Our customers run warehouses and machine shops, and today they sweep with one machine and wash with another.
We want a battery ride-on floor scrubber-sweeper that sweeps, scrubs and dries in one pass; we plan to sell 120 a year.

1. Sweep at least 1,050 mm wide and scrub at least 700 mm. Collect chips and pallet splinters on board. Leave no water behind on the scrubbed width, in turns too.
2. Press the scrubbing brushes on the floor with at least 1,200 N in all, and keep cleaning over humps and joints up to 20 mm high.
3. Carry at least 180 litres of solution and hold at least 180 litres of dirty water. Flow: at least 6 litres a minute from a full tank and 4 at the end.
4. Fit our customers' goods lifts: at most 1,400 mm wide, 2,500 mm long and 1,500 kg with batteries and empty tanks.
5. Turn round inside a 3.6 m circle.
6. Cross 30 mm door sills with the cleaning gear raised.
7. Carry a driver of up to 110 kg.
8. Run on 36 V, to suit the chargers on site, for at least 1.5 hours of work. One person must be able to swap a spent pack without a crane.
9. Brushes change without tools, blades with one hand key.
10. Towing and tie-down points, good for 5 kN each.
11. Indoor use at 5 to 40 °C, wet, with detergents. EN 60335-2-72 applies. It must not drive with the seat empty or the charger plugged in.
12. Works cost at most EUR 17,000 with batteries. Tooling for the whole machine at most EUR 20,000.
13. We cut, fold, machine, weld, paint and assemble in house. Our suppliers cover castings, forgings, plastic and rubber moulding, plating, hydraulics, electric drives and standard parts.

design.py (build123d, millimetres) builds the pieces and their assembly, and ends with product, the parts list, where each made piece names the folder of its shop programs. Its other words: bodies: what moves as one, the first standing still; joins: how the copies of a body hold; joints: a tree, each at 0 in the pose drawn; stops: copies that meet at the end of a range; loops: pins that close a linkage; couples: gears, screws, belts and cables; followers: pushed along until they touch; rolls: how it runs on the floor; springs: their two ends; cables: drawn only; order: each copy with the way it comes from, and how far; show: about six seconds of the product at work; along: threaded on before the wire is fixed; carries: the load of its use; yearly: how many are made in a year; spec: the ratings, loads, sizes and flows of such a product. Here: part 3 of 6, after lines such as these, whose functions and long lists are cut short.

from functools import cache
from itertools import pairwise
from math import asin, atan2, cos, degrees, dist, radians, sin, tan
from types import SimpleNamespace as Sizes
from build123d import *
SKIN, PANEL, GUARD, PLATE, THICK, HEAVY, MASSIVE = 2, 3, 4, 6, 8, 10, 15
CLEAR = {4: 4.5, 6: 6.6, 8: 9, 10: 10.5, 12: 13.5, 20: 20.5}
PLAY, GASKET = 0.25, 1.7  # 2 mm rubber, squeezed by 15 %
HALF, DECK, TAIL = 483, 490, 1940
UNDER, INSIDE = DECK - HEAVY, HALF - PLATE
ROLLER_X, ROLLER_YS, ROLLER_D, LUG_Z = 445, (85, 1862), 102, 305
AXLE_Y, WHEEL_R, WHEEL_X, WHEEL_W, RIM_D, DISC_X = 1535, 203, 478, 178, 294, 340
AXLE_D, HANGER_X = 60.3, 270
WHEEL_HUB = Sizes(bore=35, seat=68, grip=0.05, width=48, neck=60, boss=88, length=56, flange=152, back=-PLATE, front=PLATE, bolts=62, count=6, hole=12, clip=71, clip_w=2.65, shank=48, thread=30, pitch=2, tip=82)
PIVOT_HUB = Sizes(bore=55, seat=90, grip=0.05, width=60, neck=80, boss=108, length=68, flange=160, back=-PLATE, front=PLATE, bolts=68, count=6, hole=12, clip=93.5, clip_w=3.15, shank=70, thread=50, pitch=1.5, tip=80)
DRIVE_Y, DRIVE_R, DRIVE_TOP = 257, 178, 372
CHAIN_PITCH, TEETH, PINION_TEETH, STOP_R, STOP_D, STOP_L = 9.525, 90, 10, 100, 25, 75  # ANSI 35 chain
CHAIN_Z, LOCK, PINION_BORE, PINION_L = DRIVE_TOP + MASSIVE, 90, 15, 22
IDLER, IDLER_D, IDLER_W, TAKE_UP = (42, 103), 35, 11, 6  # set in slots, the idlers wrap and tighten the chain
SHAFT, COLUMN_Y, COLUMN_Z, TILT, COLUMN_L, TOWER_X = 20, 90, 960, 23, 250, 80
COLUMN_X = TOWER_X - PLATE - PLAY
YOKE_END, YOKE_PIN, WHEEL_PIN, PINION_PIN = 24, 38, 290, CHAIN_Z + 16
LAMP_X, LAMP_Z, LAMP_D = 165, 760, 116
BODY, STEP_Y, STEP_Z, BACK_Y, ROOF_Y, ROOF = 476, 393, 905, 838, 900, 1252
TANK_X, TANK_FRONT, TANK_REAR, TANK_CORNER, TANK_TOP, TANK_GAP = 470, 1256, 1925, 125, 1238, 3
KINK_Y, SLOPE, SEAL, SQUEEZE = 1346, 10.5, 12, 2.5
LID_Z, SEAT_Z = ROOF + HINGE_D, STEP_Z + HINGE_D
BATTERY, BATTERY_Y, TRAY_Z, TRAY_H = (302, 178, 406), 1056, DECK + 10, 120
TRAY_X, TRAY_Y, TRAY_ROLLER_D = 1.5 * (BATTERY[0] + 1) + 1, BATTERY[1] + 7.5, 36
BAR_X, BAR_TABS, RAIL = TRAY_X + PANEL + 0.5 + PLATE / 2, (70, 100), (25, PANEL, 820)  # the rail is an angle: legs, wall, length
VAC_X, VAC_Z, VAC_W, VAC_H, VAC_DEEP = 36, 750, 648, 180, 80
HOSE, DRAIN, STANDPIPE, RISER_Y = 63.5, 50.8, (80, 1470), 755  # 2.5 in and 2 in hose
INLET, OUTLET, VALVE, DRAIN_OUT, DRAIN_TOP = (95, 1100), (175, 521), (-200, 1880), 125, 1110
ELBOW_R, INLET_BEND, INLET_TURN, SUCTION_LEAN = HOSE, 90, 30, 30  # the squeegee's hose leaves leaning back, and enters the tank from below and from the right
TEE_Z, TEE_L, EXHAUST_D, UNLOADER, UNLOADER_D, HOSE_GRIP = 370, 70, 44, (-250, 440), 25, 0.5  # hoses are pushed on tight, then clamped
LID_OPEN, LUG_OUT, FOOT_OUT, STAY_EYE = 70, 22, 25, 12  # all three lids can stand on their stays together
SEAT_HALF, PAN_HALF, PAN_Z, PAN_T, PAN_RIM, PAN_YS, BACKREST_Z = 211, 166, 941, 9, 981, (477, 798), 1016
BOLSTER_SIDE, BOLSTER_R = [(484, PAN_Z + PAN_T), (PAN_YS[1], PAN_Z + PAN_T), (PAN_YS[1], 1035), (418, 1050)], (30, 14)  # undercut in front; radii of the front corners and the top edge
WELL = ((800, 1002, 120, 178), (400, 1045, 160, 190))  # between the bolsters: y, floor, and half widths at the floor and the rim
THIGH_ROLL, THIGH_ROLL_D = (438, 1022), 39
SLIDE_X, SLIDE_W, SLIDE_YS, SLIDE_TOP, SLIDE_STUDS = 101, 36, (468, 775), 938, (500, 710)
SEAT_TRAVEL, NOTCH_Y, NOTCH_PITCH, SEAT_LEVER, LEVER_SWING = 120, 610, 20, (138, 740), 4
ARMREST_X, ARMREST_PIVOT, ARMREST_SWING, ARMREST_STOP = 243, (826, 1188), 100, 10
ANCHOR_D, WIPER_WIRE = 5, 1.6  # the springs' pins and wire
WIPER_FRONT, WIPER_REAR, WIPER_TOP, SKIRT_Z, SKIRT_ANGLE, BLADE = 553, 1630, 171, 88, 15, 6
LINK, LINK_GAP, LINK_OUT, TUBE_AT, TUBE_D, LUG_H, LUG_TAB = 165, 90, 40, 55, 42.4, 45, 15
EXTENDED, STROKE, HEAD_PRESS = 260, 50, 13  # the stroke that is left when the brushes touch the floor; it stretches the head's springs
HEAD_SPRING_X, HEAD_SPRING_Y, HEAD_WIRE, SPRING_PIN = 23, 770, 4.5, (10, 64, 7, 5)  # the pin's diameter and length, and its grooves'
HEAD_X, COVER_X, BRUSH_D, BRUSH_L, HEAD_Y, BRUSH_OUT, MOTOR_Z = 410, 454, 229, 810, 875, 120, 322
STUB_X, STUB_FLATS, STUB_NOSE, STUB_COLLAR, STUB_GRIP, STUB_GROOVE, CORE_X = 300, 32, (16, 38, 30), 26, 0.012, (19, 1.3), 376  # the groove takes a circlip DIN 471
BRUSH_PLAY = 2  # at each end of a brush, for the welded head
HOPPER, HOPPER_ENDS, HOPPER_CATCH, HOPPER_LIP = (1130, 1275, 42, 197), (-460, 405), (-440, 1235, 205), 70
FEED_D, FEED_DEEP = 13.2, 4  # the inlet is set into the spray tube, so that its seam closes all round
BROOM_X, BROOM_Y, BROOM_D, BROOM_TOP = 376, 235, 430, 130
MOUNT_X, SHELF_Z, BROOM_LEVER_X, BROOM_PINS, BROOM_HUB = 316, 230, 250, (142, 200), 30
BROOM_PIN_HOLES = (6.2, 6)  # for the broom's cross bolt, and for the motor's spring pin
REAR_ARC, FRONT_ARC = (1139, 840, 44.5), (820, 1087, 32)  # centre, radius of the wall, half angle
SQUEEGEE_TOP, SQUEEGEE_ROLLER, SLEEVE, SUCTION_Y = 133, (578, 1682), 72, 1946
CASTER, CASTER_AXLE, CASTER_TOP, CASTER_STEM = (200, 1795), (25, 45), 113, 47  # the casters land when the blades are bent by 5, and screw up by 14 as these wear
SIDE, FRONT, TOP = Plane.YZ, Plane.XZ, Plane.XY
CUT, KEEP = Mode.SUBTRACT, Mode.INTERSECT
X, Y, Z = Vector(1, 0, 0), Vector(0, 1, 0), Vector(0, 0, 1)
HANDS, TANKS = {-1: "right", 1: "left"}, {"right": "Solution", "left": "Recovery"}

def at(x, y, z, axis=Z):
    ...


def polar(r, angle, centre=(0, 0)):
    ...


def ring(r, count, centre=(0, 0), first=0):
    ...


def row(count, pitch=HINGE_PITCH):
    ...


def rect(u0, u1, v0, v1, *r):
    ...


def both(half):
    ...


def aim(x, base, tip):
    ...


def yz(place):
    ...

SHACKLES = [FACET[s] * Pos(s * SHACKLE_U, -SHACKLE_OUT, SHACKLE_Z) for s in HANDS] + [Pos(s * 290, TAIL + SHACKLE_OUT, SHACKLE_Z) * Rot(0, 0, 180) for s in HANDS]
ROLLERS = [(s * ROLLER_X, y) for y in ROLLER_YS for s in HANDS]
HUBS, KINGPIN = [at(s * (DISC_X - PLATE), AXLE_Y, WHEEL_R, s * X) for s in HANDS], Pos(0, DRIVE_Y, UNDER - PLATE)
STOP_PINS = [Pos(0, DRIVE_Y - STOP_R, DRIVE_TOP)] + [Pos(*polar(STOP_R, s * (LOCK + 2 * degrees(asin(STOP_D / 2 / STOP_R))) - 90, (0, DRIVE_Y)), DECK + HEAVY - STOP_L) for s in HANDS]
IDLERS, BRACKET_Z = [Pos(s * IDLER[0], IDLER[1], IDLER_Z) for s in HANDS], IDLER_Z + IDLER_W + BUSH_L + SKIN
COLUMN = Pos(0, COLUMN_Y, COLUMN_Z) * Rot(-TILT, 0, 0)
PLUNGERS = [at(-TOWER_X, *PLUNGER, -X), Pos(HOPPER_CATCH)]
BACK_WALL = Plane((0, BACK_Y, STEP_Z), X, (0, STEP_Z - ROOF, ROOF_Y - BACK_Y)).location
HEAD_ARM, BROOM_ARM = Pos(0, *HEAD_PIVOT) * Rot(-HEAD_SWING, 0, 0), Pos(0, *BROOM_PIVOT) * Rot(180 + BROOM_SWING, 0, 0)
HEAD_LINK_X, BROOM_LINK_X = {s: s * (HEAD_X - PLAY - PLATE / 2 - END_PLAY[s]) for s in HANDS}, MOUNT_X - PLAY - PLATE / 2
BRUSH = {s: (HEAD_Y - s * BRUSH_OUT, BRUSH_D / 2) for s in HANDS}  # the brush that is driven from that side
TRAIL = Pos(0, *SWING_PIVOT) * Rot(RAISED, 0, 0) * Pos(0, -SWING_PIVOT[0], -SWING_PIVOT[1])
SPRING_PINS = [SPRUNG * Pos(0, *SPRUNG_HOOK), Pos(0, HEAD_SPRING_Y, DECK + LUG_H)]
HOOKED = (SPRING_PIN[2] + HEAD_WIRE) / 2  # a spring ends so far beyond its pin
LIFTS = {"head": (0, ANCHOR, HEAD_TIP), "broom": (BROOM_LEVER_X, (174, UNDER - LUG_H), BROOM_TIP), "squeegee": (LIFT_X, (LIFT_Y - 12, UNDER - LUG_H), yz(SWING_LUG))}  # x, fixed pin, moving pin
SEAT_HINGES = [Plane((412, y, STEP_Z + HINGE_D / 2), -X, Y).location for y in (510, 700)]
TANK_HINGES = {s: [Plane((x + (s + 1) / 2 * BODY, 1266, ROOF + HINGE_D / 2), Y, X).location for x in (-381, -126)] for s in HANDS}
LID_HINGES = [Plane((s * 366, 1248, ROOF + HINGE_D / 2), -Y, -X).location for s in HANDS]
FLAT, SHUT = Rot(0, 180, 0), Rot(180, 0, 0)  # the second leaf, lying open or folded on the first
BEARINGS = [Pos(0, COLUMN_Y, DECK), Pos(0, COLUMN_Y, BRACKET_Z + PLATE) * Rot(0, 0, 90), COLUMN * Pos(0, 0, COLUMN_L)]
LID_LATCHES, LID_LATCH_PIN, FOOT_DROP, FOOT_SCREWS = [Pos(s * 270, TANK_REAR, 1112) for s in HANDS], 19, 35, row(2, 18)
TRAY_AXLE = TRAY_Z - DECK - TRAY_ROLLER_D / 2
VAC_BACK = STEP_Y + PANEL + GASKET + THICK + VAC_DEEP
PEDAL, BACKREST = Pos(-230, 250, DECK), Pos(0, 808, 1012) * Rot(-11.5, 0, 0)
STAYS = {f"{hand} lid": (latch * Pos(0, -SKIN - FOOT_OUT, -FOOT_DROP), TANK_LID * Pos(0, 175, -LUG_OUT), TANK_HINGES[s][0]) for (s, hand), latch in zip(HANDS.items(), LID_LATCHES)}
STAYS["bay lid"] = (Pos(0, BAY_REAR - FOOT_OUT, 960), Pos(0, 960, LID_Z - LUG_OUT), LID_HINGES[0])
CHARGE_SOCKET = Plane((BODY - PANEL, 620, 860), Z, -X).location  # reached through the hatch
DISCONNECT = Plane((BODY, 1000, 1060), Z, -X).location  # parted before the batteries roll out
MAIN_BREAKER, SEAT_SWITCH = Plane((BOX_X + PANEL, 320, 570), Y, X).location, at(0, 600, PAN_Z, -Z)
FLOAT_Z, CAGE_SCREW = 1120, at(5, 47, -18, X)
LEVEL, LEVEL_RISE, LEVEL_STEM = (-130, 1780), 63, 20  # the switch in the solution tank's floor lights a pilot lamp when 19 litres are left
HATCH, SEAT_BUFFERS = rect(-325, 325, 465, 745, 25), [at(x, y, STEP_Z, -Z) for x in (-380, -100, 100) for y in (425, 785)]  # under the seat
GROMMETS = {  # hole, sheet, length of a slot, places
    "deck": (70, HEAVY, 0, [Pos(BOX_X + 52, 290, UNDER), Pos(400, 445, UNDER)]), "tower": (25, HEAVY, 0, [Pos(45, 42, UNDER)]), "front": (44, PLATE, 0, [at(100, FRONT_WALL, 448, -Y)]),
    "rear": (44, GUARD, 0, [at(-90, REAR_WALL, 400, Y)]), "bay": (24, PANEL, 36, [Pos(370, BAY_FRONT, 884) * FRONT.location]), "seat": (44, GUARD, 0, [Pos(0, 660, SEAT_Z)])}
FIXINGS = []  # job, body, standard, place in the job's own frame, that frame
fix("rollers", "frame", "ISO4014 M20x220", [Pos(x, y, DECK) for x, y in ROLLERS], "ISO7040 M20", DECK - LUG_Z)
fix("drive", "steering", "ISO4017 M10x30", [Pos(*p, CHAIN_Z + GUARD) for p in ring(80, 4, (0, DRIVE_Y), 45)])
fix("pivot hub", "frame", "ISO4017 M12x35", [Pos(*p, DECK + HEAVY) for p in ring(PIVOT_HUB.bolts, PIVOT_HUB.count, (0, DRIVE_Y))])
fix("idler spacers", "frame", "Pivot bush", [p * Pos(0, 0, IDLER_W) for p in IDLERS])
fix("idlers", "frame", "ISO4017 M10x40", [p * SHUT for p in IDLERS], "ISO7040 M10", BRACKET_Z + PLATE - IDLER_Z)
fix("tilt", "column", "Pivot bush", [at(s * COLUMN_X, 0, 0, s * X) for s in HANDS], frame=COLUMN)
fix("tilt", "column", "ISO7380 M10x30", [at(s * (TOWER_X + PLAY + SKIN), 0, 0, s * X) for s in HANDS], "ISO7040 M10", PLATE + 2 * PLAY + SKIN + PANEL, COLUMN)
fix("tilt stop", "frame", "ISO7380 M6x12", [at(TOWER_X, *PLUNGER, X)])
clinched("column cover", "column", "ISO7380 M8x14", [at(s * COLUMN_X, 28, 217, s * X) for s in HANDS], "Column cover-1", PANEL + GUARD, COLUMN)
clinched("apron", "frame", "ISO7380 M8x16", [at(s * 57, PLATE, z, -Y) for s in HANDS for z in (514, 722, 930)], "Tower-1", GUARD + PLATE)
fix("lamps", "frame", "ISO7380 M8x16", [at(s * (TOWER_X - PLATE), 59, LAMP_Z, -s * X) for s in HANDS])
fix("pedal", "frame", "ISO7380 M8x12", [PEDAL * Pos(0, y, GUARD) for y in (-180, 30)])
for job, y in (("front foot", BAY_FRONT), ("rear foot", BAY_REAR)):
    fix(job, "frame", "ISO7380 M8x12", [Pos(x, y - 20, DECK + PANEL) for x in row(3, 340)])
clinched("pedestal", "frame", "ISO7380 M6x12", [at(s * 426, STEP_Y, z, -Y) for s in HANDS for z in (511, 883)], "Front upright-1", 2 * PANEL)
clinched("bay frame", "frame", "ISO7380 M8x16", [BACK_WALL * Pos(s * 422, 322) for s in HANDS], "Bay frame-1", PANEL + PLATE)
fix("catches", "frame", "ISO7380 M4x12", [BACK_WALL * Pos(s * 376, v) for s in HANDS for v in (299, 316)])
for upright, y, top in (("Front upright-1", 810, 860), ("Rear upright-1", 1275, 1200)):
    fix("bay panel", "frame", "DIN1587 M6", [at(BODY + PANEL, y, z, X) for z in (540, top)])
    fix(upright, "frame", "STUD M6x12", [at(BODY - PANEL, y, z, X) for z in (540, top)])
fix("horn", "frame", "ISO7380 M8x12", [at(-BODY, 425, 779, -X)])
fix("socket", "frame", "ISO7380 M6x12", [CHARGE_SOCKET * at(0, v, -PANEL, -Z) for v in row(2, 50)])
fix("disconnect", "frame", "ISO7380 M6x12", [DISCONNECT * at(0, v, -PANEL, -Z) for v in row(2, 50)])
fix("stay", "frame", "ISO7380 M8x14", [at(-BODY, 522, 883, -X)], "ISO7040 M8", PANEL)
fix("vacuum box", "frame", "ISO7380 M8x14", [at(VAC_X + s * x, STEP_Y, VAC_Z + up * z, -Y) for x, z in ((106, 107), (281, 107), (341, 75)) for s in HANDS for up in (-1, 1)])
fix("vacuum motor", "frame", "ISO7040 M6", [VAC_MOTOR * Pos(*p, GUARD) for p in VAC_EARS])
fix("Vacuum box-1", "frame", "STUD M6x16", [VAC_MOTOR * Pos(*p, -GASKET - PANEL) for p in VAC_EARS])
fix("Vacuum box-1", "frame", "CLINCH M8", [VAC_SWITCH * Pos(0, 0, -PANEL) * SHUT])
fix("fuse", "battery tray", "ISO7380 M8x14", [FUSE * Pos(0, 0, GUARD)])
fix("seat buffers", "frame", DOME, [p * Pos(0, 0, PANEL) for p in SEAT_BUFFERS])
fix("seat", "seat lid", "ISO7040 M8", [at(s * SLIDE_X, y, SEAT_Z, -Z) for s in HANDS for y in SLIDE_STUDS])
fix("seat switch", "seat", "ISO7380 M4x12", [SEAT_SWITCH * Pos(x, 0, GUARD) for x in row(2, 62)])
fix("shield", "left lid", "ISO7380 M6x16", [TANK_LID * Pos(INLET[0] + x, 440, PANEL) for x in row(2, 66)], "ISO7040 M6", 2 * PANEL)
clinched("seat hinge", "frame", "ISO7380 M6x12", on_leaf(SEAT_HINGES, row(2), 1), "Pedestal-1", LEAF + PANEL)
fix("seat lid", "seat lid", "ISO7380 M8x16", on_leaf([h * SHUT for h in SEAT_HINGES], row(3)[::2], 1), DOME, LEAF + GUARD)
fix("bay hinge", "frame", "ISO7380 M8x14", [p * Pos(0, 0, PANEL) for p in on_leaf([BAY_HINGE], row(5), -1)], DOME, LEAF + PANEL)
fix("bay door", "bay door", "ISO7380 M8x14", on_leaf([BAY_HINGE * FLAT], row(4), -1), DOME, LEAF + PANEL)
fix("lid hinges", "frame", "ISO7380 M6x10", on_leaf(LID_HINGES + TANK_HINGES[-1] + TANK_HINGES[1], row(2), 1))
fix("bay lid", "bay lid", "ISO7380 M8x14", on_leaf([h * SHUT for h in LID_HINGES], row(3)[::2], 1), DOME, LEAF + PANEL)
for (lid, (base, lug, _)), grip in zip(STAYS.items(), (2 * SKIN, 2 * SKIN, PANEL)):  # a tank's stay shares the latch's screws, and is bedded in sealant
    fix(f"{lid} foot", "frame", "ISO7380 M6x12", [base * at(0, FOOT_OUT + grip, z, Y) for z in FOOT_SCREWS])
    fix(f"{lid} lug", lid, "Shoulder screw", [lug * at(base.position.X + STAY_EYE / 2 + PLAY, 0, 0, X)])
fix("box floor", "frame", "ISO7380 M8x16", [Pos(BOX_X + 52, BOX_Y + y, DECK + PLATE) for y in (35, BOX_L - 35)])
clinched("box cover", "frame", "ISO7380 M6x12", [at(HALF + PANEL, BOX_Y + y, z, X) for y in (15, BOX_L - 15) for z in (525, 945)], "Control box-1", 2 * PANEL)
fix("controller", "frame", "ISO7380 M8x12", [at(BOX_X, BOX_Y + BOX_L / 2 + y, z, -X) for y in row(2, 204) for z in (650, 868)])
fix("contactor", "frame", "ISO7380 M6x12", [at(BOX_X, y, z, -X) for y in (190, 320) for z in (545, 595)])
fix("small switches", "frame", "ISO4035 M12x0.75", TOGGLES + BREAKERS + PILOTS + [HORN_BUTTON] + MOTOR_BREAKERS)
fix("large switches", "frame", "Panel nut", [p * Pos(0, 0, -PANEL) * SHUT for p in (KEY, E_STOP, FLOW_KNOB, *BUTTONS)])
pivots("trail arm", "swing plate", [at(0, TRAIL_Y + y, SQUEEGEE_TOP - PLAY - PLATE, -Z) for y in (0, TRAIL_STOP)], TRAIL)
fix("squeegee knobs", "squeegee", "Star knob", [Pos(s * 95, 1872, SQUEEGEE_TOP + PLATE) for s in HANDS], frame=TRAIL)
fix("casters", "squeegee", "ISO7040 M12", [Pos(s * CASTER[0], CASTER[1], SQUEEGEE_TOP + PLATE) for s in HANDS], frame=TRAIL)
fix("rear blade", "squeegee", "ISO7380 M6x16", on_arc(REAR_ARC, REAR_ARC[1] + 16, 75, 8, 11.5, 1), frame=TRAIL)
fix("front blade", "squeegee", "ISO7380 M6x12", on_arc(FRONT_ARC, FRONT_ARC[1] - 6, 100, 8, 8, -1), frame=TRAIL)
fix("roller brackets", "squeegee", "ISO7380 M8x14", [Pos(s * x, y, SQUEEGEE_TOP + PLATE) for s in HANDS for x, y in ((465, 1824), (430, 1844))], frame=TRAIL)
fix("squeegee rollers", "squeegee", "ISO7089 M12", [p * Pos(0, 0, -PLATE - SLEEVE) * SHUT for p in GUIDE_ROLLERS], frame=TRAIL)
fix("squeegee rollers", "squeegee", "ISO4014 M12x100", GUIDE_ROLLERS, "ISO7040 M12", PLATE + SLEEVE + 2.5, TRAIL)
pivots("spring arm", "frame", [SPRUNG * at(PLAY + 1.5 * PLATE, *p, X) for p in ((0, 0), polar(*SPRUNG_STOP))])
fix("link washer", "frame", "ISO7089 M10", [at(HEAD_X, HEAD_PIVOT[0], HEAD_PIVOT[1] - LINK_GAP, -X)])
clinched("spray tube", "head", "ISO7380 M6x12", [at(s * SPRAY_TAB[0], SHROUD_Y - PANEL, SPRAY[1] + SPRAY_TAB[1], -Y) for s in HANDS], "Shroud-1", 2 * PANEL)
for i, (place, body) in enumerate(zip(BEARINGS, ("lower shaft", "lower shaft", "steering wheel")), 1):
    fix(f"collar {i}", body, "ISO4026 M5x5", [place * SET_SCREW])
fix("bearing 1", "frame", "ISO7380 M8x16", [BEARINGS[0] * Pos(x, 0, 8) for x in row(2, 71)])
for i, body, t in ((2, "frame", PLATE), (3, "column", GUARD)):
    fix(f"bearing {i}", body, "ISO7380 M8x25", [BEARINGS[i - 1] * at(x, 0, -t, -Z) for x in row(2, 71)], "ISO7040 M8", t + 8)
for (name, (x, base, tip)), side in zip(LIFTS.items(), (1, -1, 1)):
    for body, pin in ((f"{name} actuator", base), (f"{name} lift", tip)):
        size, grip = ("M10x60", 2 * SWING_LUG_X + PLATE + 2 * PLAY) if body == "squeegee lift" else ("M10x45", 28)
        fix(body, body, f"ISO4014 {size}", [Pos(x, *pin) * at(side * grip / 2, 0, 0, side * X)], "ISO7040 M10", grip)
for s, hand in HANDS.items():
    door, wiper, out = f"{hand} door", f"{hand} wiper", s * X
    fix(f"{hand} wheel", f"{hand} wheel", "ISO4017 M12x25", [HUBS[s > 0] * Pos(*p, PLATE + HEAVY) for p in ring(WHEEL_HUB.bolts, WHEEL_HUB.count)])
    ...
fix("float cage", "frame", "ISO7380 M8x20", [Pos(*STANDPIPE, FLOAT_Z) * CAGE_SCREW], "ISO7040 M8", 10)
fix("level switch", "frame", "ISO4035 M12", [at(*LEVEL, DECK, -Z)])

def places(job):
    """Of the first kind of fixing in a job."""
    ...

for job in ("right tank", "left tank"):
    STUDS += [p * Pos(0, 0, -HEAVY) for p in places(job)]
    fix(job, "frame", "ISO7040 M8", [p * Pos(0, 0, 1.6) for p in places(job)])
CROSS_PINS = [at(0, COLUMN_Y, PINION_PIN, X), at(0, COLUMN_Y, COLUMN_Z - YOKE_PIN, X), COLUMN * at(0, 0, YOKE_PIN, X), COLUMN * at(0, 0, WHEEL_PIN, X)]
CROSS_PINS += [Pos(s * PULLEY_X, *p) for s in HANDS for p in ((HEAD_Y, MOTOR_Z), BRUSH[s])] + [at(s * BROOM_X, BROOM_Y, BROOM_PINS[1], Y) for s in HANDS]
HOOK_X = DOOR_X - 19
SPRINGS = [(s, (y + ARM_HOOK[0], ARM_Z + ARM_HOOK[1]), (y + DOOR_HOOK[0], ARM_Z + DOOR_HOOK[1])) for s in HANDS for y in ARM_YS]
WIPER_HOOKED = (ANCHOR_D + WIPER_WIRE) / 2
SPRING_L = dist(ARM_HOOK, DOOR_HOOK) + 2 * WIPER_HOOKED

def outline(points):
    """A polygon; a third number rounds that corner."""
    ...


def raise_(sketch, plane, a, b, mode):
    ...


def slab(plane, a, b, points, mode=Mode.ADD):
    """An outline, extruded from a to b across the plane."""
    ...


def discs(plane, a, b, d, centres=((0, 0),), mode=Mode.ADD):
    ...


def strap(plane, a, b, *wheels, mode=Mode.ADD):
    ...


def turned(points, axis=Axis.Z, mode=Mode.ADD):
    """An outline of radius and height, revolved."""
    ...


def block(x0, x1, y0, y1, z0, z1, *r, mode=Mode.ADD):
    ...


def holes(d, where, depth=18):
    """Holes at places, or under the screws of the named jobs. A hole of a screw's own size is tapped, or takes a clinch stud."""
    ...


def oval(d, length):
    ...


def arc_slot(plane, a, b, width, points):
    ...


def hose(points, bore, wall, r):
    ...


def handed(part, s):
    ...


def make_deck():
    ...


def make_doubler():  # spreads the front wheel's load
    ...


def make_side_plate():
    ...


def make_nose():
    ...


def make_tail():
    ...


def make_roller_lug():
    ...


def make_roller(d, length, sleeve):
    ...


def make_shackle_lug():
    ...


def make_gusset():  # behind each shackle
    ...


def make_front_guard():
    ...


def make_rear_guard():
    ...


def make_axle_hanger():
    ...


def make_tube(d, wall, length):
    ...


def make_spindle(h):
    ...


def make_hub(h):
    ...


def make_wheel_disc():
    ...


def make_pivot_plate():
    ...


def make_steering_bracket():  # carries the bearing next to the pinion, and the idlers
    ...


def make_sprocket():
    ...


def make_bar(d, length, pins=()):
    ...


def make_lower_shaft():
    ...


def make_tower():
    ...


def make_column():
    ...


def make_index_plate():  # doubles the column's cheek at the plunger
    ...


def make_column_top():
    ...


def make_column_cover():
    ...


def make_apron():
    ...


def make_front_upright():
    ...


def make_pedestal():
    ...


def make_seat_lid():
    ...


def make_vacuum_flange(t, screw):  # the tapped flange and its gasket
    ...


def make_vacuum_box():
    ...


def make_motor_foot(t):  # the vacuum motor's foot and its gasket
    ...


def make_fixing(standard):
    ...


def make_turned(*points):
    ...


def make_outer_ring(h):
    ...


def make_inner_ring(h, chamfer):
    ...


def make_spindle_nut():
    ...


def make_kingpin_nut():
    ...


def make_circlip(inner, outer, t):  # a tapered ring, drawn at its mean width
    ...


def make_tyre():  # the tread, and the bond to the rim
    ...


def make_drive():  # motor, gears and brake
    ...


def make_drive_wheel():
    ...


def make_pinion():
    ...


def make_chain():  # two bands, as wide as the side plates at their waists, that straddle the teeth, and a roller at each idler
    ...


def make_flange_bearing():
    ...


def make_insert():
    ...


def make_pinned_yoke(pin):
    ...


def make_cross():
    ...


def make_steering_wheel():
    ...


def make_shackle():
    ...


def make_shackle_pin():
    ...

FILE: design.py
def snap_in(w, h, depth, grip):
    """A body behind a panel, with a bezel in front and a barb on each long side."""
    block(-w + 0.1, w - 0.1, -h + 0.1, h - 0.1, -depth, 0)
    block(-w - 5, w + 5, -h - 5, h + 5, 0, 2, 3)
    slab(FRONT, -h / 2, h / 2, both([(w + 0.5, -grip), (w - 0.1, -grip - 4)]))


def make_snap_in(w, h, depth, top=0):
    with BuildPart() as p:
        snap_in(w, h, depth, PANEL)
        if top:
            slab(SIDE, -w + 2, w - 2, [(-h + 2, 2), (h - 2, 2), (h - 2, top), (0, 5), (-h + 2, 4)])
        else:
            block(-w + 3, w - 3, -h + 3, h - 3, 3 - depth if depth > 18 else 1, 2, 3, mode=CUT)
    return p.part


def make_latch(grip, depth):
    with BuildPart() as p:
        block(-41.9, 41.9, -14.9, 14.9, -depth - 8, 3)
        block(-47, 47, -20, 20, -grip - 1.5, -grip)
        slab(SIDE, -30, 30, both([(15.5, 0), (14.9, 3)]))
        block(-36, 36, -10, 10, -depth - 5.1, 3, mode=CUT)
        block(0, 42, -8.1, 8.1, -depth - 5.1, -depth + 0.1, mode=CUT)
    return p.part


def make_latch_bolt(depth):
    with BuildPart() as p:
        block(14, 36, -9.9, 9.9, -depth - 5, 2)
        slab(FRONT, -8, 8, [(20, -depth), (92, -depth), (92, -depth - 1), (86, -depth - 5), (20, -depth - 5)])
    return p.part

def make_lid_latch():
    with BuildPart() as p:
        block(-14, 14, 0, SKIN, -54, 16)
        for s in HANDS:
            slab(SIDE, s * 11, s * 14, [(0, -14), (33, -9), (33, 0), (24, 9), (0, 14)])
        discs(SIDE, -11, 11, 6, [(LID_LATCH_PIN, 0)])
        block(-11, 11, 29, 33, -9, -6)
        holes(CLEAR[6], [at(0, 0, z - FOOT_DROP, Y) for z in FOOT_SCREWS], SKIN)
    return p.part


def make_lid_latch_hook():
    with BuildPart() as p:
        slab(SIDE, -10.8, 10.8, [(13, -7, 5), (25, -7, 5), (25, 20), (34, 30), (32, 32), (21, 24), (15.5, 32), (15.5, 47, 2), (3, 49.3), (3, 47.2), (13, 45.4)])
        holes(6.1, [at(0, LID_LATCH_PIN, 0, X)])
    return p.part


def stay_lengths(lid):
    """From eye to eye with the lid shut, and how much longer with it open."""
    base, lug, pin = map(yz, STAYS[lid])
    turn = LID_OPEN if lug[0] > pin[0] else -LID_OPEN
    raised = polar(dist(lug, pin), degrees(atan2(lug[1] - pin[1], lug[0] - pin[0])) + turn, pin)
    return dist(base, lug), round(dist(base, raised) - dist(base, lug))


def stay_eye():
    discs(SIDE, -STAY_EYE / 2, STAY_EYE / 2, 18)
    holes(8.1, [at(0, 0, 0, X)])


def make_stay_foot():  # its origin is the pin
    inner = STAY_EYE / 2 + PLAY
    with BuildPart() as p:
        block(-10, 10, FOOT_OUT - 12, FOOT_OUT, -16, 16)
        for s in HANDS:
            slab(SIDE, s * inner, s * 10, [(FOOT_OUT, -12), (FOOT_OUT, 12), (-9, 9, 8), (-9, -9, 8)])
        discs(SIDE, -inner, inner, 8)
        holes(6, [at(0, FOOT_OUT, z, Y) for z in FOOT_SCREWS], 10.5)
    return p.part


def make_stay(length):  # the pawl and its ratchet are left out
    with BuildPart() as p:
        turned([(0, 0), (4, 0), (4, 30), (8, 34), (8, length - 40), (5.05, length - 40), (5.05, length - 70), (6.55, length - 70), (6.55, 40), (0, 40)])
        stay_eye()
    return p.part


def make_stay_rod(stroke):  # its origin is the eye
    with BuildPart() as p:
        turned([(0, 0), (5, 0), (5, -70 - stroke), (6.5, -70 - stroke), (6.5, -95 - stroke), (0, -95 - stroke)])
        stay_eye()
    return p.part


def make_actuator():
    with BuildPart() as p:
        block(-14, 14, -13, 13, -13, 24)
        block(-25, 25, -24, 72, 24, 70, 20)
        discs(TOP, 70, 176, 38)
        discs(TOP, 70, 160, 48, [(0, 47)])
        discs(TOP, 30, 176, 26.1, mode=CUT)
        block(-3.3, 3.3, -14, 14, -14, 22, mode=CUT)
        holes(10.1, [at(0, 0, 0, X)])
    return p.part


def make_actuator_rod():  # its origin is the pin
    with BuildPart() as p:
        discs(TOP, 30 + STROKE - EXTENDED, -33, 26)
        block(-14, 14, -13, 13, -33, 13)
        block(-3.3, 3.3, -14, 14, -30, 14, mode=CUT)
        holes(10.1, [at(0, 0, 0, X)])
    return p.part


def make_brush():
    with BuildPart() as p:
        turned([(r, s * z) for s in HANDS for r, z in [(BRUSH_D / 2, BRUSH_L / 2), (52, BRUSH_L / 2), (52, CORE_X), (30, CORE_X), (STUB_FLATS / 2, CORE_X - 14), (0, CORE_X - 14)][::s]])
        for s in HANDS:
            slab(TOP, s * (STUB_X - BRUSH_PLAY), s * HEAD_X, ring((STUB_FLATS + 0.3) / 2 / cos(radians(30)), 6), CUT)
    return p.part


def make_brush_motor():
    with BuildPart() as p:
        turned([(SHAFT / 2 + 0.05, 0), (65, 0), (65, -90), (58, -90), (58, -275, 8), (0, -275), (0, -30), (SHAFT / 2 + 0.05, -30)])
        holes(8, [Pos(*c) for c in ring(52, 3, first=90)], 14)
    return p.part


def make_gearmotor():
    with BuildPart() as p:
        turned([(7.55, 0), (40, 0), (40, 68, 8), (0, 68), (0, 30), (7.55, 30)])
        discs(FRONT, 30, 160, 70, [(0, 38)])
        holes(6, [Pos(*c) for c in ring(28, 3, first=90)], 14)
    return p.part


def make_broom():  # the bristles as a fluted cone
    with BuildPart() as p:
        for z, r, tuft in ((0, BROOM_D / 2, 9), (BROOM_TOP - 12, 93, 4)):
            with BuildSketch(TOP.offset(z)):
                outline([polar(r - tuft * (i % 2), 2.5 * i) for i in range(144)])
        loft(ruled=True)
        turned([(0, 0), (150, 0), (60, BROOM_TOP - 12), (0, BROOM_TOP - 12)], mode=CUT)
        turned([(SHAFT / 2, BROOM_TOP - 12), (98, BROOM_TOP - 12), (98, BROOM_TOP, 3), (35, BROOM_TOP), (35, BROOM_TOP + 3), (17, BROOM_TOP + 3), (17, 152), (SHAFT / 2, 152)])
        for s in HANDS:  # flats for the cross bolt and its nut
            block(-17, 17, s * BROOM_HUB / 2, s * 18, BROOM_TOP + 3, 152, mode=CUT)
        holes(BROOM_PIN_HOLES[0], [at(0, 0, BROOM_PINS[0], Y)])
    return p.part


def make_caster_fork():
    crown = CASTER_TOP - 21
    with BuildPart() as p:
        discs(TOP, crown, CASTER_TOP - PLATE - 0.1, 56)
        strap(SIDE, -20, 20, (0, crown - 10, 19), (*CASTER_AXLE, 13))
        block(-16, 16, -60, 60, 0, crown, mode=CUT)
        discs(SIDE, -16, 16, 10, [CASTER_AXLE])
    return p.part


def make_seat_rail():  # a lipped channel on two studs; its balls are left out
    half, foot, (y0, y1) = SLIDE_W / 2, SEAT_Z + GUARD, SLIDE_YS
    with BuildPart() as p:
        slab(FRONT, y0, y1, both([(half, foot, 3), (half, SLIDE_TOP, 3), (7, SLIDE_TOP), (7, SLIDE_TOP - PANEL), (half - PANEL, SLIDE_TOP - PANEL), (half - PANEL, foot + PANEL)]))
        discs(TOP, foot - 18, foot, 8, [(0, y) for y in SLIDE_STUDS])
        block(-4.2, 4.2, NOTCH_Y - 60, NOTCH_Y - 40 + SEAT_TRAVEL, foot, foot + PANEL, mode=CUT)  # its ends stop the seat
        for y in range(NOTCH_Y - SEAT_TRAVEL, NOTCH_Y + 1, NOTCH_PITCH):  # for the lever's tooth
            block(half - PANEL, half, y - 5.3, y + 5.3, foot + 5, foot + 11, mode=CUT)
    return p.part


def make_seat_frame():
    floor, pivot, foot, (y0, y1) = PAN_Z + PAN_T, ARMREST_PIVOT, SEAT_Z + GUARD + PANEL, PAN_YS
    lip, wall = SLIDE_TOP - PANEL - 0.2, SLIDE_W / 2 - PANEL - 0.2
    with BuildPart() as p:
        slab(FRONT, y0, y1, both([(PAN_HALF + 4, PAN_Z), (SEAT_HALF + PANEL, PAN_RIM - 4), (SEAT_HALF + PANEL, 996), (SEAT_HALF, 996), (SEAT_HALF, PAN_RIM), (PAN_HALF, floor)]))
        slab(SIDE, -HALF, HALF, [(y0, floor), (500, PAN_RIM + 3, 30), (y1, 996), (y0, 996)], CUT)
        slab(SIDE, -PAN_HALF, PAN_HALF, [(y1, PAN_Z), (y1 + 26, 985, 30), (y1 + 34, BACKREST_Z), (y1, BACKREST_Z)])
        for s in HANDS:
            runner = both([(6.8, PAN_Z), (6.8, lip), (wall, lip), (wall, foot), (10, foot), (10, foot + 7)])
            slab(FRONT, y0, SLIDE_YS[1], [(s * SLIDE_X + u, v) for u, v in runner])
            block(s * SLIDE_X - 4, s * SLIDE_X + 4, NOTCH_Y - 60 + SEAT_TRAVEL, NOTCH_Y - 40 + SEAT_TRAVEL, foot - PANEL + 0.5, lip)
            slab(SIDE, s * 212, s * 222, [(760, 978), (808, 978, 25), (841, 1203, 12), (812, 1203, 12), (812, 1172), (784, 1162), (768, 1040, 60)])
            for d, x0, x1, centre in ((24, 222, 228, (790, 1008)), (10, 222, 256, pivot), (20, 256, 262, pivot), (5, 222, 228, polar(ARMREST_STOP, -90, pivot))):
                discs(SIDE, s * x0, s * x1, d, [centre])
        discs(TOP, foot + 2, PAN_Z, 8, [SEAT_LEVER])
        discs(TOP, foot, foot + 2, 14, [SEAT_LEVER])
        holes(4, ["seat switch"], 16)
        holes(17, [SEAT_SWITCH], 30)
    return p.part


def make_seat_lever():  # a spring holds its tooth in a notch of the left rail
    (x, y), z = SEAT_LEVER, SEAT_Z + GUARD + 5.2
    with BuildPart() as p:
        strap(TOP, z, z + 5.6, (x, y, 10), (x, SLIDE_YS[0], 6))
        strap(TOP, z, z + 5.6, (x, SLIDE_YS[0], 6), (x + 22, SLIDE_YS[0] - 8, 14))
        block(SLIDE_X + SLIDE_W / 2 - PANEL + 0.2, x, NOTCH_Y - 5, NOTCH_Y + 5, z, z + 5.6)
        holes(8.1, [Pos(x, y, z)])
    return p.part


def make_seat_switch():  # the cushion presses its plunger
    with BuildPart() as p:
        block(-38, 38, -18, 18, 0, GUARD, 6)
        block(-22, 22, -18, 18, GUARD, 15, 4)
        discs(TOP, -PAN_T, 0, 16)
        holes(CLEAR[4], [SEAT_SWITCH.inverse() * q for q in places("seat switch")])
    return p.part


def make_cushion():
    floor, (rear, front) = PAN_Z + PAN_T, WELL
    with BuildPart() as p:
        slab(SIDE, -SEAT_HALF, SEAT_HALF, BOLSTER_SIDE)
        fillet(p.edges().filter_by(lambda e: abs(e.center().X) > PAN_HALF and e.center().Y < 500), BOLSTER_R[0])
        fillet(p.edges().filter_by(lambda e: e.center().Z > 1036), BOLSTER_R[1])
        for y, z, inner, outer in WELL:
            with BuildSketch(FRONT.offset(-y)):
                outline(both([(inner, z), (outer, z + 35), (outer, 1100)]))
        loft(mode=CUT)
        discs(SIDE, -PAN_HALF, PAN_HALF, THIGH_ROLL_D, [THIGH_ROLL])
        slab(SIDE, -HALF, HALF, [(772, BACKREST_Z), (rear[0], BACKREST_Z), (rear[0], 1060), (781, 1060)], CUT)
        slab(FRONT, front[0], rear[0], both([(PAN_HALF, floor), (SEAT_HALF, PAN_RIM), (SEAT_HALF + 10, PAN_RIM), (SEAT_HALF + 10, 1100)]), KEEP)
    return p.part


def make_backrest():
    with BuildPart() as p:
        slab(FRONT, -35, 30, both([(210, -75, 25), (158, 392, 72)]))
        fillet(p.edges().filter_by(Plane.XZ), 20)
        for z, inner, outer in ((-80, 90, 185), (400, 45, 125)):
            with BuildSketch(TOP.offset(z)):
                outline(both([(inner, -15), (outer, -36)]))
        loft(mode=CUT)
        for s in HANDS:
            slab(FRONT, -36, -12, [(s * 88, -80), (s * 92, -80), (s * 47, 400), (s * 43, 400)], CUT)  # seams
        split(bisect_by=Plane(BACKREST.inverse() * Pos(0, 0, BACKREST_Z)))
    return p.part


def make_armrest(s):
    with BuildPart() as p:
        slab(SIDE, -37, 37, [(796, 1178), (796, 1212), (690, 1228, 400), (578, 1208), (578, 1172), (690, 1192, 400)])
        fillet(p.edges().filter_by(lambda e: e.center().Y < 795 and not (e.geom_type == GeomType.LINE and abs(e.length - 74) < 0.1 and e.center().Y > 580)), 14)
        strap(SIDE, -20.8, 12.8, (*ARMREST_PIVOT, 16), (670, 1192, 11))
        holes(10.1, [at(0, *ARMREST_PIVOT, X)], 30)
        arc_slot(SIDE, -21, -14, 5.1, [polar(ARMREST_STOP, k * ARMREST_SWING - 90, ARMREST_PIVOT) for k in (0, 0.5, 1)])  # its ends stop the armrest
    return handed(p.part, s)


def make_headlight():
    with BuildPart() as p:
        turned([(0, 0), (48, 2), (50, -2), (56, -2), (56, 22), (40, 58, 15), (0, 62)])
        discs(SIDE, TOWER_X - LAMP_X, -30, 22, [(0, 38)])
        holes(8, [at(TOWER_X - LAMP_X, 0, 38, X)], 14)
    return p.part


def make_pedal_base():
    with BuildPart() as p:
        block(-45, 45, -195, 45, 0, GUARD, 8)
        for s in HANDS:
            slab(SIDE, s * 36, s * 45, both([(16, GUARD), (12, 34, 10)]))
        discs(SIDE, -36, 36, 10, [(0, 20)])
        block(-20, 20, -110, -80, GUARD, 28)
        holes(CLEAR[8], [Pos(0, y, 0) for y in (-180, 30)], GUARD)
    return p.part


def make_pedal():
    with BuildPart() as p:
        strap(SIDE, -35.8, 35.8, (0, 20, 11), (*polar(180, 155, (0, 20)), 6))
        holes(10.1, [at(0, 0, 20, X)], 40)
    return p.part


def make_battery():
    w, d, h = BATTERY
    with BuildPart() as p:
        block(-w / 2, w / 2, -d / 2, d / 2, 0, h - 20, 8)
        discs(TOP, h - 20, h, 18, [(x, 0) for x in row(2, 230)])
        discs(TOP, h - 20, h - 4, 34, [(x, 45) for x in row(3, 70)])
        holes(8, [Pos(x, 0, h) for x in row(2, 230)], 14)
    return p.part


def make_fuse():
    with BuildPart() as p:
        block(-11, 11, -52, 11, 0, GUARD, 4)
        block(-11, 11, -52, -28, GUARD, 22, 4)
        discs(TOP, 22, 36, 8, [(0, -40)])
        holes(CLEAR[8], [Pos()])
    return p.part


def make_roller_cage():
    with BuildPart() as p:
        block(-24, 24, -33, 33, -22, 0)
        block(-30, 30, -39, 39, 0, SKIN, 4)
        block(-20, 20, -26, 26, -22, SKIN, mode=CUT)
        discs(FRONT, -26, 26, 10, [(0, TRAY_AXLE)])
    return p.part


def make_grommet(name):
    d, t, length, _ = GROMMETS[name]
    with BuildPart() as p:
        for z0, z1, grow, mode in ((-2, 0, 8, Mode.ADD), (0, t, 0, Mode.ADD), (t, t + 2, 8, Mode.ADD), (-2, t + 2, -6, CUT)):
            raise_(oval(d + grow, length), TOP, z0, z1, mode)
    return p.part


def make_case(w, h, depth, screw, centres):
    """An electric unit with tapped holes in its back."""
    with BuildPart() as p:
        block(-w / 2, w / 2, -h / 2, h / 2, 0, depth, 5)
        holes(screw, centres, 12)
    return p.part


def make_main_breaker():  # its button stands out of the box
    with BuildPart() as p:
        add(make_case(70, 70, 45, 6, [Pos(0, z) for z in row(2, 50)]))
        discs(TOP, -18, 0, 12)
    return p.part


def make_toggle(lever, w=9, h=9, depth=20):
    with BuildPart() as p:
        block(-w, w, -h, h, -depth, -PANEL)
        turned([(0, -PANEL), (6, -PANEL), (6, 8), (lever[0], 8), (lever[0], lever[1], 3), (0, lever[1])])
    return p.part


def make_operator(d, height, collar=0):
    """A control for a 22 mm panel hole."""
    with BuildPart() as p:
        turned([(0, -26), (11, -26), (11, 0), (max(collar / 2, 15), 0), (max(collar / 2, 15), 2), (10, 2), (10, height / 2), (d / 2, height / 2), (d / 2, height, 2), (0, height)])
    return p.part


def make_vacuum_motor():
    with BuildPart() as p:
        turned([(20, 0), (72, 0), (72, 100), (45, 110), (45, 190, 8), (0, 190), (0, 85), (66, 85), (66, 8), (20, 8)])
        add(make_motor_foot(GUARD))
        discs(SIDE, -110, -60, EXHAUST_D, [(0, 55)])
        discs(SIDE, -110, -50, 38, [(0, 55)], CUT)
    return p.part


def make_float_cage():  # the ball shuts off the vacuum when the tank is full
    with BuildPart() as p:
        strap(TOP, 0, 60, (0, 0, 42), (110, 0, 48))
        discs(TOP, -170, 0, 84, [(110, 0)])
        discs(TOP, -30, 0, HOSE + 8)
        block(-5, 5, HOSE / 2, 58, -30, -6)
        block(-1, 1, 0, 60, -30, 0, mode=CUT)
        holes(CLEAR[8], [CAGE_SCREW], 10)
        strap(TOP, 4, 56, (0, 0, 38), (110, 0, 44), mode=CUT)
        discs(TOP, -30, 0, HOSE, mode=CUT)
        discs(TOP, -30, 5, 56, [(0, 0), (110, 0)], CUT)
        discs(TOP, -167, -30, 78, [(110, 0)], CUT)
        for a in (0, 60, 120):
            slab(Plane(Pos(110, 0, 0) * Rot(0, 0, a)), -155, -45, rect(-45, 45, -10, 10), CUT)
    return p.part


def make_level_switch():  # its float rides inside the shield, and a sealing washer lies under its collar
    with BuildPart() as p:
        turned([(0, -LEVEL_STEM), (6, -LEVEL_STEM), (6, 0), (11, 0), (11, 6), (4, 6), (4, LEVEL_RISE - 22), (17, LEVEL_RISE - 22), (17, LEVEL_RISE + 22, 3), (0, LEVEL_RISE + 22)])
    return p.part


def make_ball(d):
    with BuildPart() as p:
        Sphere(d / 2)
    return p.part


def make_ball_valve():
    with BuildPart() as p:
        turned([(13.2, 0), (17, 0), (17, -14), (22, -20), (22, -48), (17, -54), (17, -68), (13.2, -68), (13.2, -54), (9.5, -54), (9.5, -14), (13.2, -14)])
        with Locations((0, 0, -34)):
            Sphere(16.05, mode=CUT)
        discs(SIDE, -25, 0, 9.1, [(0, -34)], CUT)
    return p.part


def make_valve_ball():
    with BuildPart() as p:
        Sphere(16)
        discs(SIDE, -32, -10, 9)
        slab(SIDE, -35, -32, rect(-9, 9, -75, 9, 8))
        holes(19, [Pos()])
    return p.part


def make_solenoid_valve():
    with BuildPart() as p:
        turned([(0, 0), (13.2, 0), (13.2, -14), (24, -14), (24, -70), (6.5, -70), (6.5, -95), (0, -95)])
        discs(SIDE, 20, 70, 36, [(0, -42)])
        holes(10, [Pos()], 95)
    return p.part


def make_hose(points, bore, r):
    with BuildPart() as p:
        hose(points, bore - HOSE_GRIP, 4 + HOSE_GRIP / 2, r)
    return p.part


def make_tee():
    with BuildPart() as p:
        for d, mode in ((HOSE, Mode.ADD), (HOSE - 2 * SKIN, CUT)):
            discs(TOP, -TEE_L, TEE_L, d, mode=mode)
            discs(FRONT, -TEE_L, 0, d, mode=mode)
    return p.part


def make_elbow(angle):  # rises along z and bends toward y
    with BuildPart() as p:
        with BuildSketch():
            Circle(HOSE / 2)
            Circle(HOSE / 2 - SKIN, mode=CUT)
        revolve(axis=Axis((0, ELBOW_R, 0), -X), revolution_arc=angle)
    return p.part


def make_duckbill(d, neck, hole=None):  # the vacuum shuts its lips; when the motor stops, water runs out between them. Drawn shut
    with BuildPart() as p:
        discs(TOP, -d, neck, d + 8)
        slab(SIDE, -d, d, both([(3, -d), (d / 2 + 5, 0), (d / 2 + 5, neck)]), KEEP)
        turned([(0, 6 - d), ((d - HOSE_GRIP) / 2, 0), ((d - HOSE_GRIP) / 2, neck), (0, neck)], mode=CUT)
        if hole:
            turned(rect(hole / 2, d, SKIN, SKIN + PANEL), mode=CUT)
    return p.part


def make_drain_plug():
    with BuildPart() as p:
        turned([(0, -30), (DRAIN / 2 + 0.25, -30), (DRAIN / 2 + 0.25, 0), (30, 0), (30, 4), (5, 4), (5, 38), (0, 38)])
        discs(SIDE, -35, 35, 8, [(0, 28)])
    return p.part


def make_seal(points):  # the hollow section is drawn solid
    with BuildPart() as p:
        with BuildSketch():
            outline(points)
            offset(amount=16)
            with BuildSketch(mode=CUT):
                outline(points)
        extrude(amount=SEAL + SQUEEZE)
    return p.part


def make_catch():
    with BuildPart() as p:
        block(-11, 11, 288, 372, -22, -PANEL)
        split(bisect_by=Plane(BACK_WALL.inverse() * Pos(0, 0, LID_Z)), keep=Keep.BOTTOM)
        holes(4, [Pos(0, v, 0) for v in (299, 316)], 15)
    return p.part

def make_horn():
    with BuildPart() as p:
        turned([(0, 14), (36, 14), (36, 40, 8), (0, 40)])
        block(-10, 10, 0, 62, 0, 15)
        holes(8, [Pos(0, 50, 0)], 12)
    return p.part


def fixings(standard):
    return [frame * place * make_fixing(standard) for _, _, kind, place, frame in FIXINGS if kind == standard]


SPRING_PLACES = [aim(s * HOOK_X, a, b) * Pos(0, 0, -WIPER_HOOKED) for s, a, b in SPRINGS]
HEAD_LINKS, BROOM_LINKS = [Pos(x, 0, 0) * HEAD_ARM for x in HEAD_LINK_X.values()], [Pos(s * BROOM_LINK_X, 0, 0) * BROOM_ARM for s in HANDS]
HEAD_SPRINGS = [aim(s * HEAD_SPRING_X, *map(yz, SPRING_PINS)) * Pos(0, 0, -HOOKED) * Rot(0, 0, 90) for s in HANDS]
STUBS = [Plane((s * STUB_X, *BRUSH[s * end]), Y, s * X).location for end in (1, -1) for s in HANDS]
RAILS = [Plane((0, y + s * 5, HOPPER[2] - RAIL[1]), -s * Y, -s * X).location for s, y in zip(HANDS, HOPPER)] + [Plane((0, BATTERY_Y - TRAY_Y - 1.5, DECK), -Y, -X).location]
ACTUATORS = [aim(x, base, tip) * Rot(0, 0, 180 * (name != "broom")) for name, (x, base, tip) in LIFTS.items()]
STAY_FEET, STAY_PLACES = [base for base, *_ in STAYS.values()], [aim(base.position.X, yz(base), yz(lug)) for base, lug, _ in STAYS.values()]
STAY_LUGS = [lug * Pos(base.position.X - (STAY_EYE + PLATE) / 2 - PLAY, 0, 0) for base, lug, _ in STAYS.values()]
(TANK_STAY, TANK_STROKE), (BAY_STAY, BAY_STROKE) = stay_lengths("left lid"), stay_lengths("bay lid")
SMALL_HINGES = LID_HINGES + TANK_HINGES[-1] + TANK_HINGES[1] + SEAT_HINGES
SUCTION_HOSE = [(STANDPIPE[0], y, z) for y, z in ((STANDPIPE[1] - TEE_L + 30, TEE_Z), (RISER_Y, TEE_Z), (RISER_Y, VAC_Z), (VAC_BACK + 14, VAC_Z))]
DRAIN_HOSE = [(OUTLET[0], TANK_REAR + y, z) for y, z in ((12, OUTLET[1]), (DRAIN_OUT, OUTLET[1]), (DRAIN_OUT, DRAIN_TOP))]
INLET_ELBOW, SQUEEGEE_ELBOW = Pos(INLET[0], TANK_REAR, INLET[1]) * Rot(0, INLET_TURN, 0) * Rot(-90, 0, 0), TRAIL * Pos(0, SUCTION_Y, SQUEEGEE_TOP)
INLET_STUB, SQUEEGEE_STUB = (elbow * Pos(0, ELBOW_R, 0) * Rot(-angle, 0, 0) * Pos(0, -ELBOW_R, 0) for elbow, angle in ((INLET_ELBOW, INLET_BEND), (SQUEEGEE_ELBOW, SUCTION_LEAN)))
VALVE_Z, JET_D, JETS, FEED_X = 464, 3.5, row(9, 90), -90
REAR_WALL_STRIP = (REAR_ARC, 0, PLATE, 40, SQUEEGEE_TOP - THICK, "rear blade", 6)
REAR_BLADE = (REAR_ARC, PLATE, THICK, 0, 150, "rear blade", 8)
REAR_BAND = (REAR_ARC, PLATE + THICK, SKIN, 48, 112, "rear blade", CLEAR[6])
FRONT_WALL_STRIP = (FRONT_ARC, 0, PLATE, 40, SQUEEGEE_TOP - THICK, "front blade", 6)
FRONT_BLADE = (FRONT_ARC, -GUARD, GUARD, 0, 120, "front blade", CLEAR[6], 9)
FRONT_BAND = (FRONT_ARC, -GUARD - SKIN, SKIN, 48, 115, "front blade", CLEAR[6])
CURTAIN, CURTAIN_BAND = (GUARD, GUARD, 0), (GUARD + SKIN, SKIN, 44)
LOWER_SHAFT = (SHAFT, COLUMN_Z - YOKE_END - CHAIN_Z, (PINION_PIN - CHAIN_Z, COLUMN_Z - YOKE_PIN - CHAIN_Z))
UPPER_SHAFT = (SHAFT, 308 - YOKE_END, (YOKE_PIN - YOKE_END, WHEEL_PIN - YOKE_END))
STOP_PIN, CORNER_ROLLER, GUIDE_ROLLER = (STOP_D, STOP_L), (ROLLER_D, 168, 24), (72, SLEEVE - 1, 17)
WIPER_BLADE, WIPER_BAND = (BLADE, 91, 14), (SKIN, 43, 2)

# Tubes: outside, wall, length
AXLE, RIM, SLEEVE_TUBE, CORNER_SLEEVE = (AXLE_D, 6, 600), (RIM_D, PLATE, WHEEL_W), (17, 2, SLEEVE), (24, 1.5, UNDER - LUG_Z - PLATE)
HEAD_TUBE, BROOM_TUBE = ((TUBE_D, 4, across - PLATE) for across in (HEAD_LINK_X[1] - HEAD_LINK_X[-1], 2 * BROOM_LINK_X))
HOSE_STUB, DRAIN_STUB, STANDPIPE_TUBE = (HOSE, SKIN, 50), (DRAIN, SKIN, 40), (HOSE, SKIN, FLOAT_Z - TEE_Z - TEE_L)
SPRAY_TUBE, SPRAY_INLET, EXHAUST_HOSE = (16, 2, 770), (13, 1.5, 30 + FEED_DEEP), (EXHAUST_D + 6, 3 + HOSE_GRIP / 2, 215)
SPRING, HEAD_SPRING = (10, WIPER_WIRE, SPRING_L), (36, HEAD_WIRE, dist(*map(yz, SPRING_PINS)) + 2 * HOOKED)


def each(where, part):
    return [place * part for place in where]


if __name__ == "__main__":
    assembly = Compound(children=[
        Location() * make_deck(),  # Deck-1
        Location() * make_doubler(),  # Doubler-1
        *each([Pos(-HALF - INSIDE, 0, 0), Pos()], make_side_plate()),  # Side plate
        Location() * make_nose(),  # Nose-1
        Location() * make_tail(),  # Tail-1
        *each([Pos(x, y, LUG_Z + PLATE / 2) * Rot(180 * (y < AXLE_Y), 180 * (x < 0), 0) for x, y in ROLLERS], make_roller_lug()),  # Roller lug
        *each([Pos(x, y, LUG_Z + PLATE + 0.5) for x, y in ROLLERS], make_roller(*CORNER_ROLLER)),  # Corner roller
        *each([Pos(x, y, LUG_Z + PLATE) for x, y in ROLLERS], make_tube(*CORNER_SLEEVE)),  # Corner sleeve
        *each(SHACKLES, make_gusset()),  # Gusset
        *each([place * Pos(s * 8, 0, 0) for place in SHACKLES for s in HANDS], make_shackle_lug()),  # Shackle lug
        *each(SHACKLES, make_shackle()),  # Shackle
        *each(SHACKLES, make_shackle_pin()),  # Shackle pin
        Location() * make_front_guard(),  # Front guard-1
        Location() * make_rear_guard(),  # Rear guard-1
        *each([Pos(s * HANGER_X, AXLE_Y, WHEEL_R) for s in HANDS], make_axle_hanger()),  # Axle hanger
        at(-AXLE[2] / 2, AXLE_Y, WHEEL_R, X) * make_tube(*AXLE),  # Axle-1
        *each(HUBS, make_spindle(WHEEL_HUB)),  # Spindle
        *each(HUBS, make_hub(WHEEL_HUB)),  # Hub
        *each(HUBS, make_outer_ring(WHEEL_HUB)),  # Hub bearing cup
        *each(HUBS, make_inner_ring(WHEEL_HUB, 2.5)),  # Hub bearing cone
        *each(HUBS, make_circlip(61, 70.8, 2.5)),  # Circlip
        *each(HUBS, make_spindle_nut()),  # Spindle nut
        *each(HUBS, make_wheel_disc()),  # Wheel disc
        *each([at(s * (WHEEL_X - WHEEL_W), AXLE_Y, WHEEL_R, s * X) for s in HANDS], make_tube(*RIM)),  # Rim
        *each([at(s * (WHEEL_X - WHEEL_W), AXLE_Y, WHEEL_R, s * X) for s in HANDS], make_tyre()),  # Tyre
        KINGPIN * make_spindle(PIVOT_HUB),  # Kingpin-1
        KINGPIN * make_hub(PIVOT_HUB),  # Pivot hub-1
        KINGPIN * make_outer_ring(PIVOT_HUB),  # Pivot bearing cup-1
        KINGPIN * make_inner_ring(PIVOT_HUB, 2.5),  # Pivot bearing cone-1
        KINGPIN * make_circlip(81, 93.3, 3),  # Pivot circlip-1
        KINGPIN * Pos(0, 0, PIVOT_HUB.width) * make_kingpin_nut(),  # Kingpin nut-1
        Location() * make_pivot_plate(),  # Pivot plate-1
        Pos(0, DRIVE_Y, CHAIN_Z) * make_sprocket(),  # Sprocket-1
        *each(STOP_PINS, make_bar(*STOP_PIN)),  # Stop pin
        Pos(0, DRIVE_Y, DRIVE_R) * make_drive(),  # Wheel drive-1
        at(0, DRIVE_Y, DRIVE_R, X) * make_drive_wheel(),  # Drive wheel-1
        Pos(0, COLUMN_Y, CHAIN_Z) * make_pinion(),  # Pinion-1

        Pos(0, 0, CHAIN_Z) * make_chain(),  # Chain-1
        Location() * make_steering_bracket(),  # Steering bracket-1
        *each(IDLERS, make_tube(20, 5, IDLER_W)),  # Idler inner ring
        *each(IDLERS, make_tube(IDLER_D, 7.45, IDLER_W)),  # Idler outer ring
        *each(BEARINGS, make_flange_bearing()),  # Flange bearing
        *each(BEARINGS, make_insert()),  # Bearing insert
        Pos(0, COLUMN_Y, CHAIN_Z) * make_lower_shaft(),  # Lower shaft-1
        COLUMN * Pos(0, 0, YOKE_END) * make_bar(*UPPER_SHAFT),  # Upper shaft-1
        Pos(0, COLUMN_Y, COLUMN_Z) * SHUT * make_pinned_yoke(X),  # Lower yoke-1
        COLUMN * make_cross(),  # Joint cross-1
        COLUMN * Rot(0, 0, 90) * make_pinned_yoke(Y),  # Upper yoke-1
        *each(CROSS_PINS, make_turned(*rect(0, 3, -16, 16))),  # Cross pin
        Location() * make_tower(),  # Tower-1
        COLUMN * make_column(),  # Column-1
        COLUMN * Pos(PANEL - COLUMN_X, 0, 0) * make_index_plate(),  # Index plate-1
        COLUMN * make_column_top(),  # Column top-1
        COLUMN * make_column_cover(),  # Column cover-1
        *each(PLUNGERS, make_turned((3.05, -5.8), (6, -5.8), (6, 0), (10, 0), (10, 7), (6, 7), (6, 18), (3.05, 18))),  # Plunger body
        *each(PLUNGERS, make_turned((0, -12), (3, -12), (3, 18), (9, 18), (16, 26), (16, 36, 3), (0, 36))),  # Plunger pin
        COLUMN * make_steering_wheel(),  # Steering wheel-1
        Location() * make_apron(),  # Apron-1
        *each([Plane((s * LAMP_X, 21, LAMP_Z), s * X, Y).location for s in HANDS], make_headlight()),  # Headlight
        PEDAL * make_pedal_base(),  # Pedal base-1
        PEDAL * make_pedal(),  # Pedal-1
        Location() * make_front_upright(),  # Front upright-1
        Location() * make_pedestal(),  # Pedestal-1
        Plane((-BODY + PANEL, 475, 779), Z, X).location * make_horn(),  # Horn-1
        CHARGE_SOCKET * make_case(55, 80, 25, 6, [Pos(0, v) for v in row(2, 50)]),  # Charging socket-1
        DISCONNECT * make_case(55, 150, 25, 6, [Pos(0, v) for v in row(2, 50)]),  # Battery disconnect-1
        Pos(0, 0, STEP_Z) * make_seal(HATCH),  # Hatch seal-1
        Location() * make_seat_lid(),  # Seat lid-1
        *each([Pos(s * SLIDE_X, 0, 0) for s in HANDS], make_seat_rail()),  # Seat rail
        Location() * make_seat_frame(),  # Seat frame-1
        Location() * make_seat_lever(),  # Seat lever-1
        SEAT_SWITCH * make_seat_switch(),  # Seat switch-1
        Location() * make_cushion(),  # Seat cushion-1
        BACKREST * make_backrest(),  # Backrest-1
        Pos(-ARMREST_X, 0, 0) * make_armrest(-1),  # Right armrest-1
        Pos(ARMREST_X, 0, 0) * make_armrest(1),  # Left armrest-1
        Pos(VAC_X, STEP_Y + PANEL, VAC_Z) * make_vacuum_flange(SKIN, CLEAR[8]),  # Vacuum gasket-1
        Pos(VAC_X, STEP_Y + PANEL + GASKET, VAC_Z) * make_vacuum_flange(THICK, 8),  # Vacuum flange-1
        Location() * make_vacuum_box(),  # Vacuum box-1
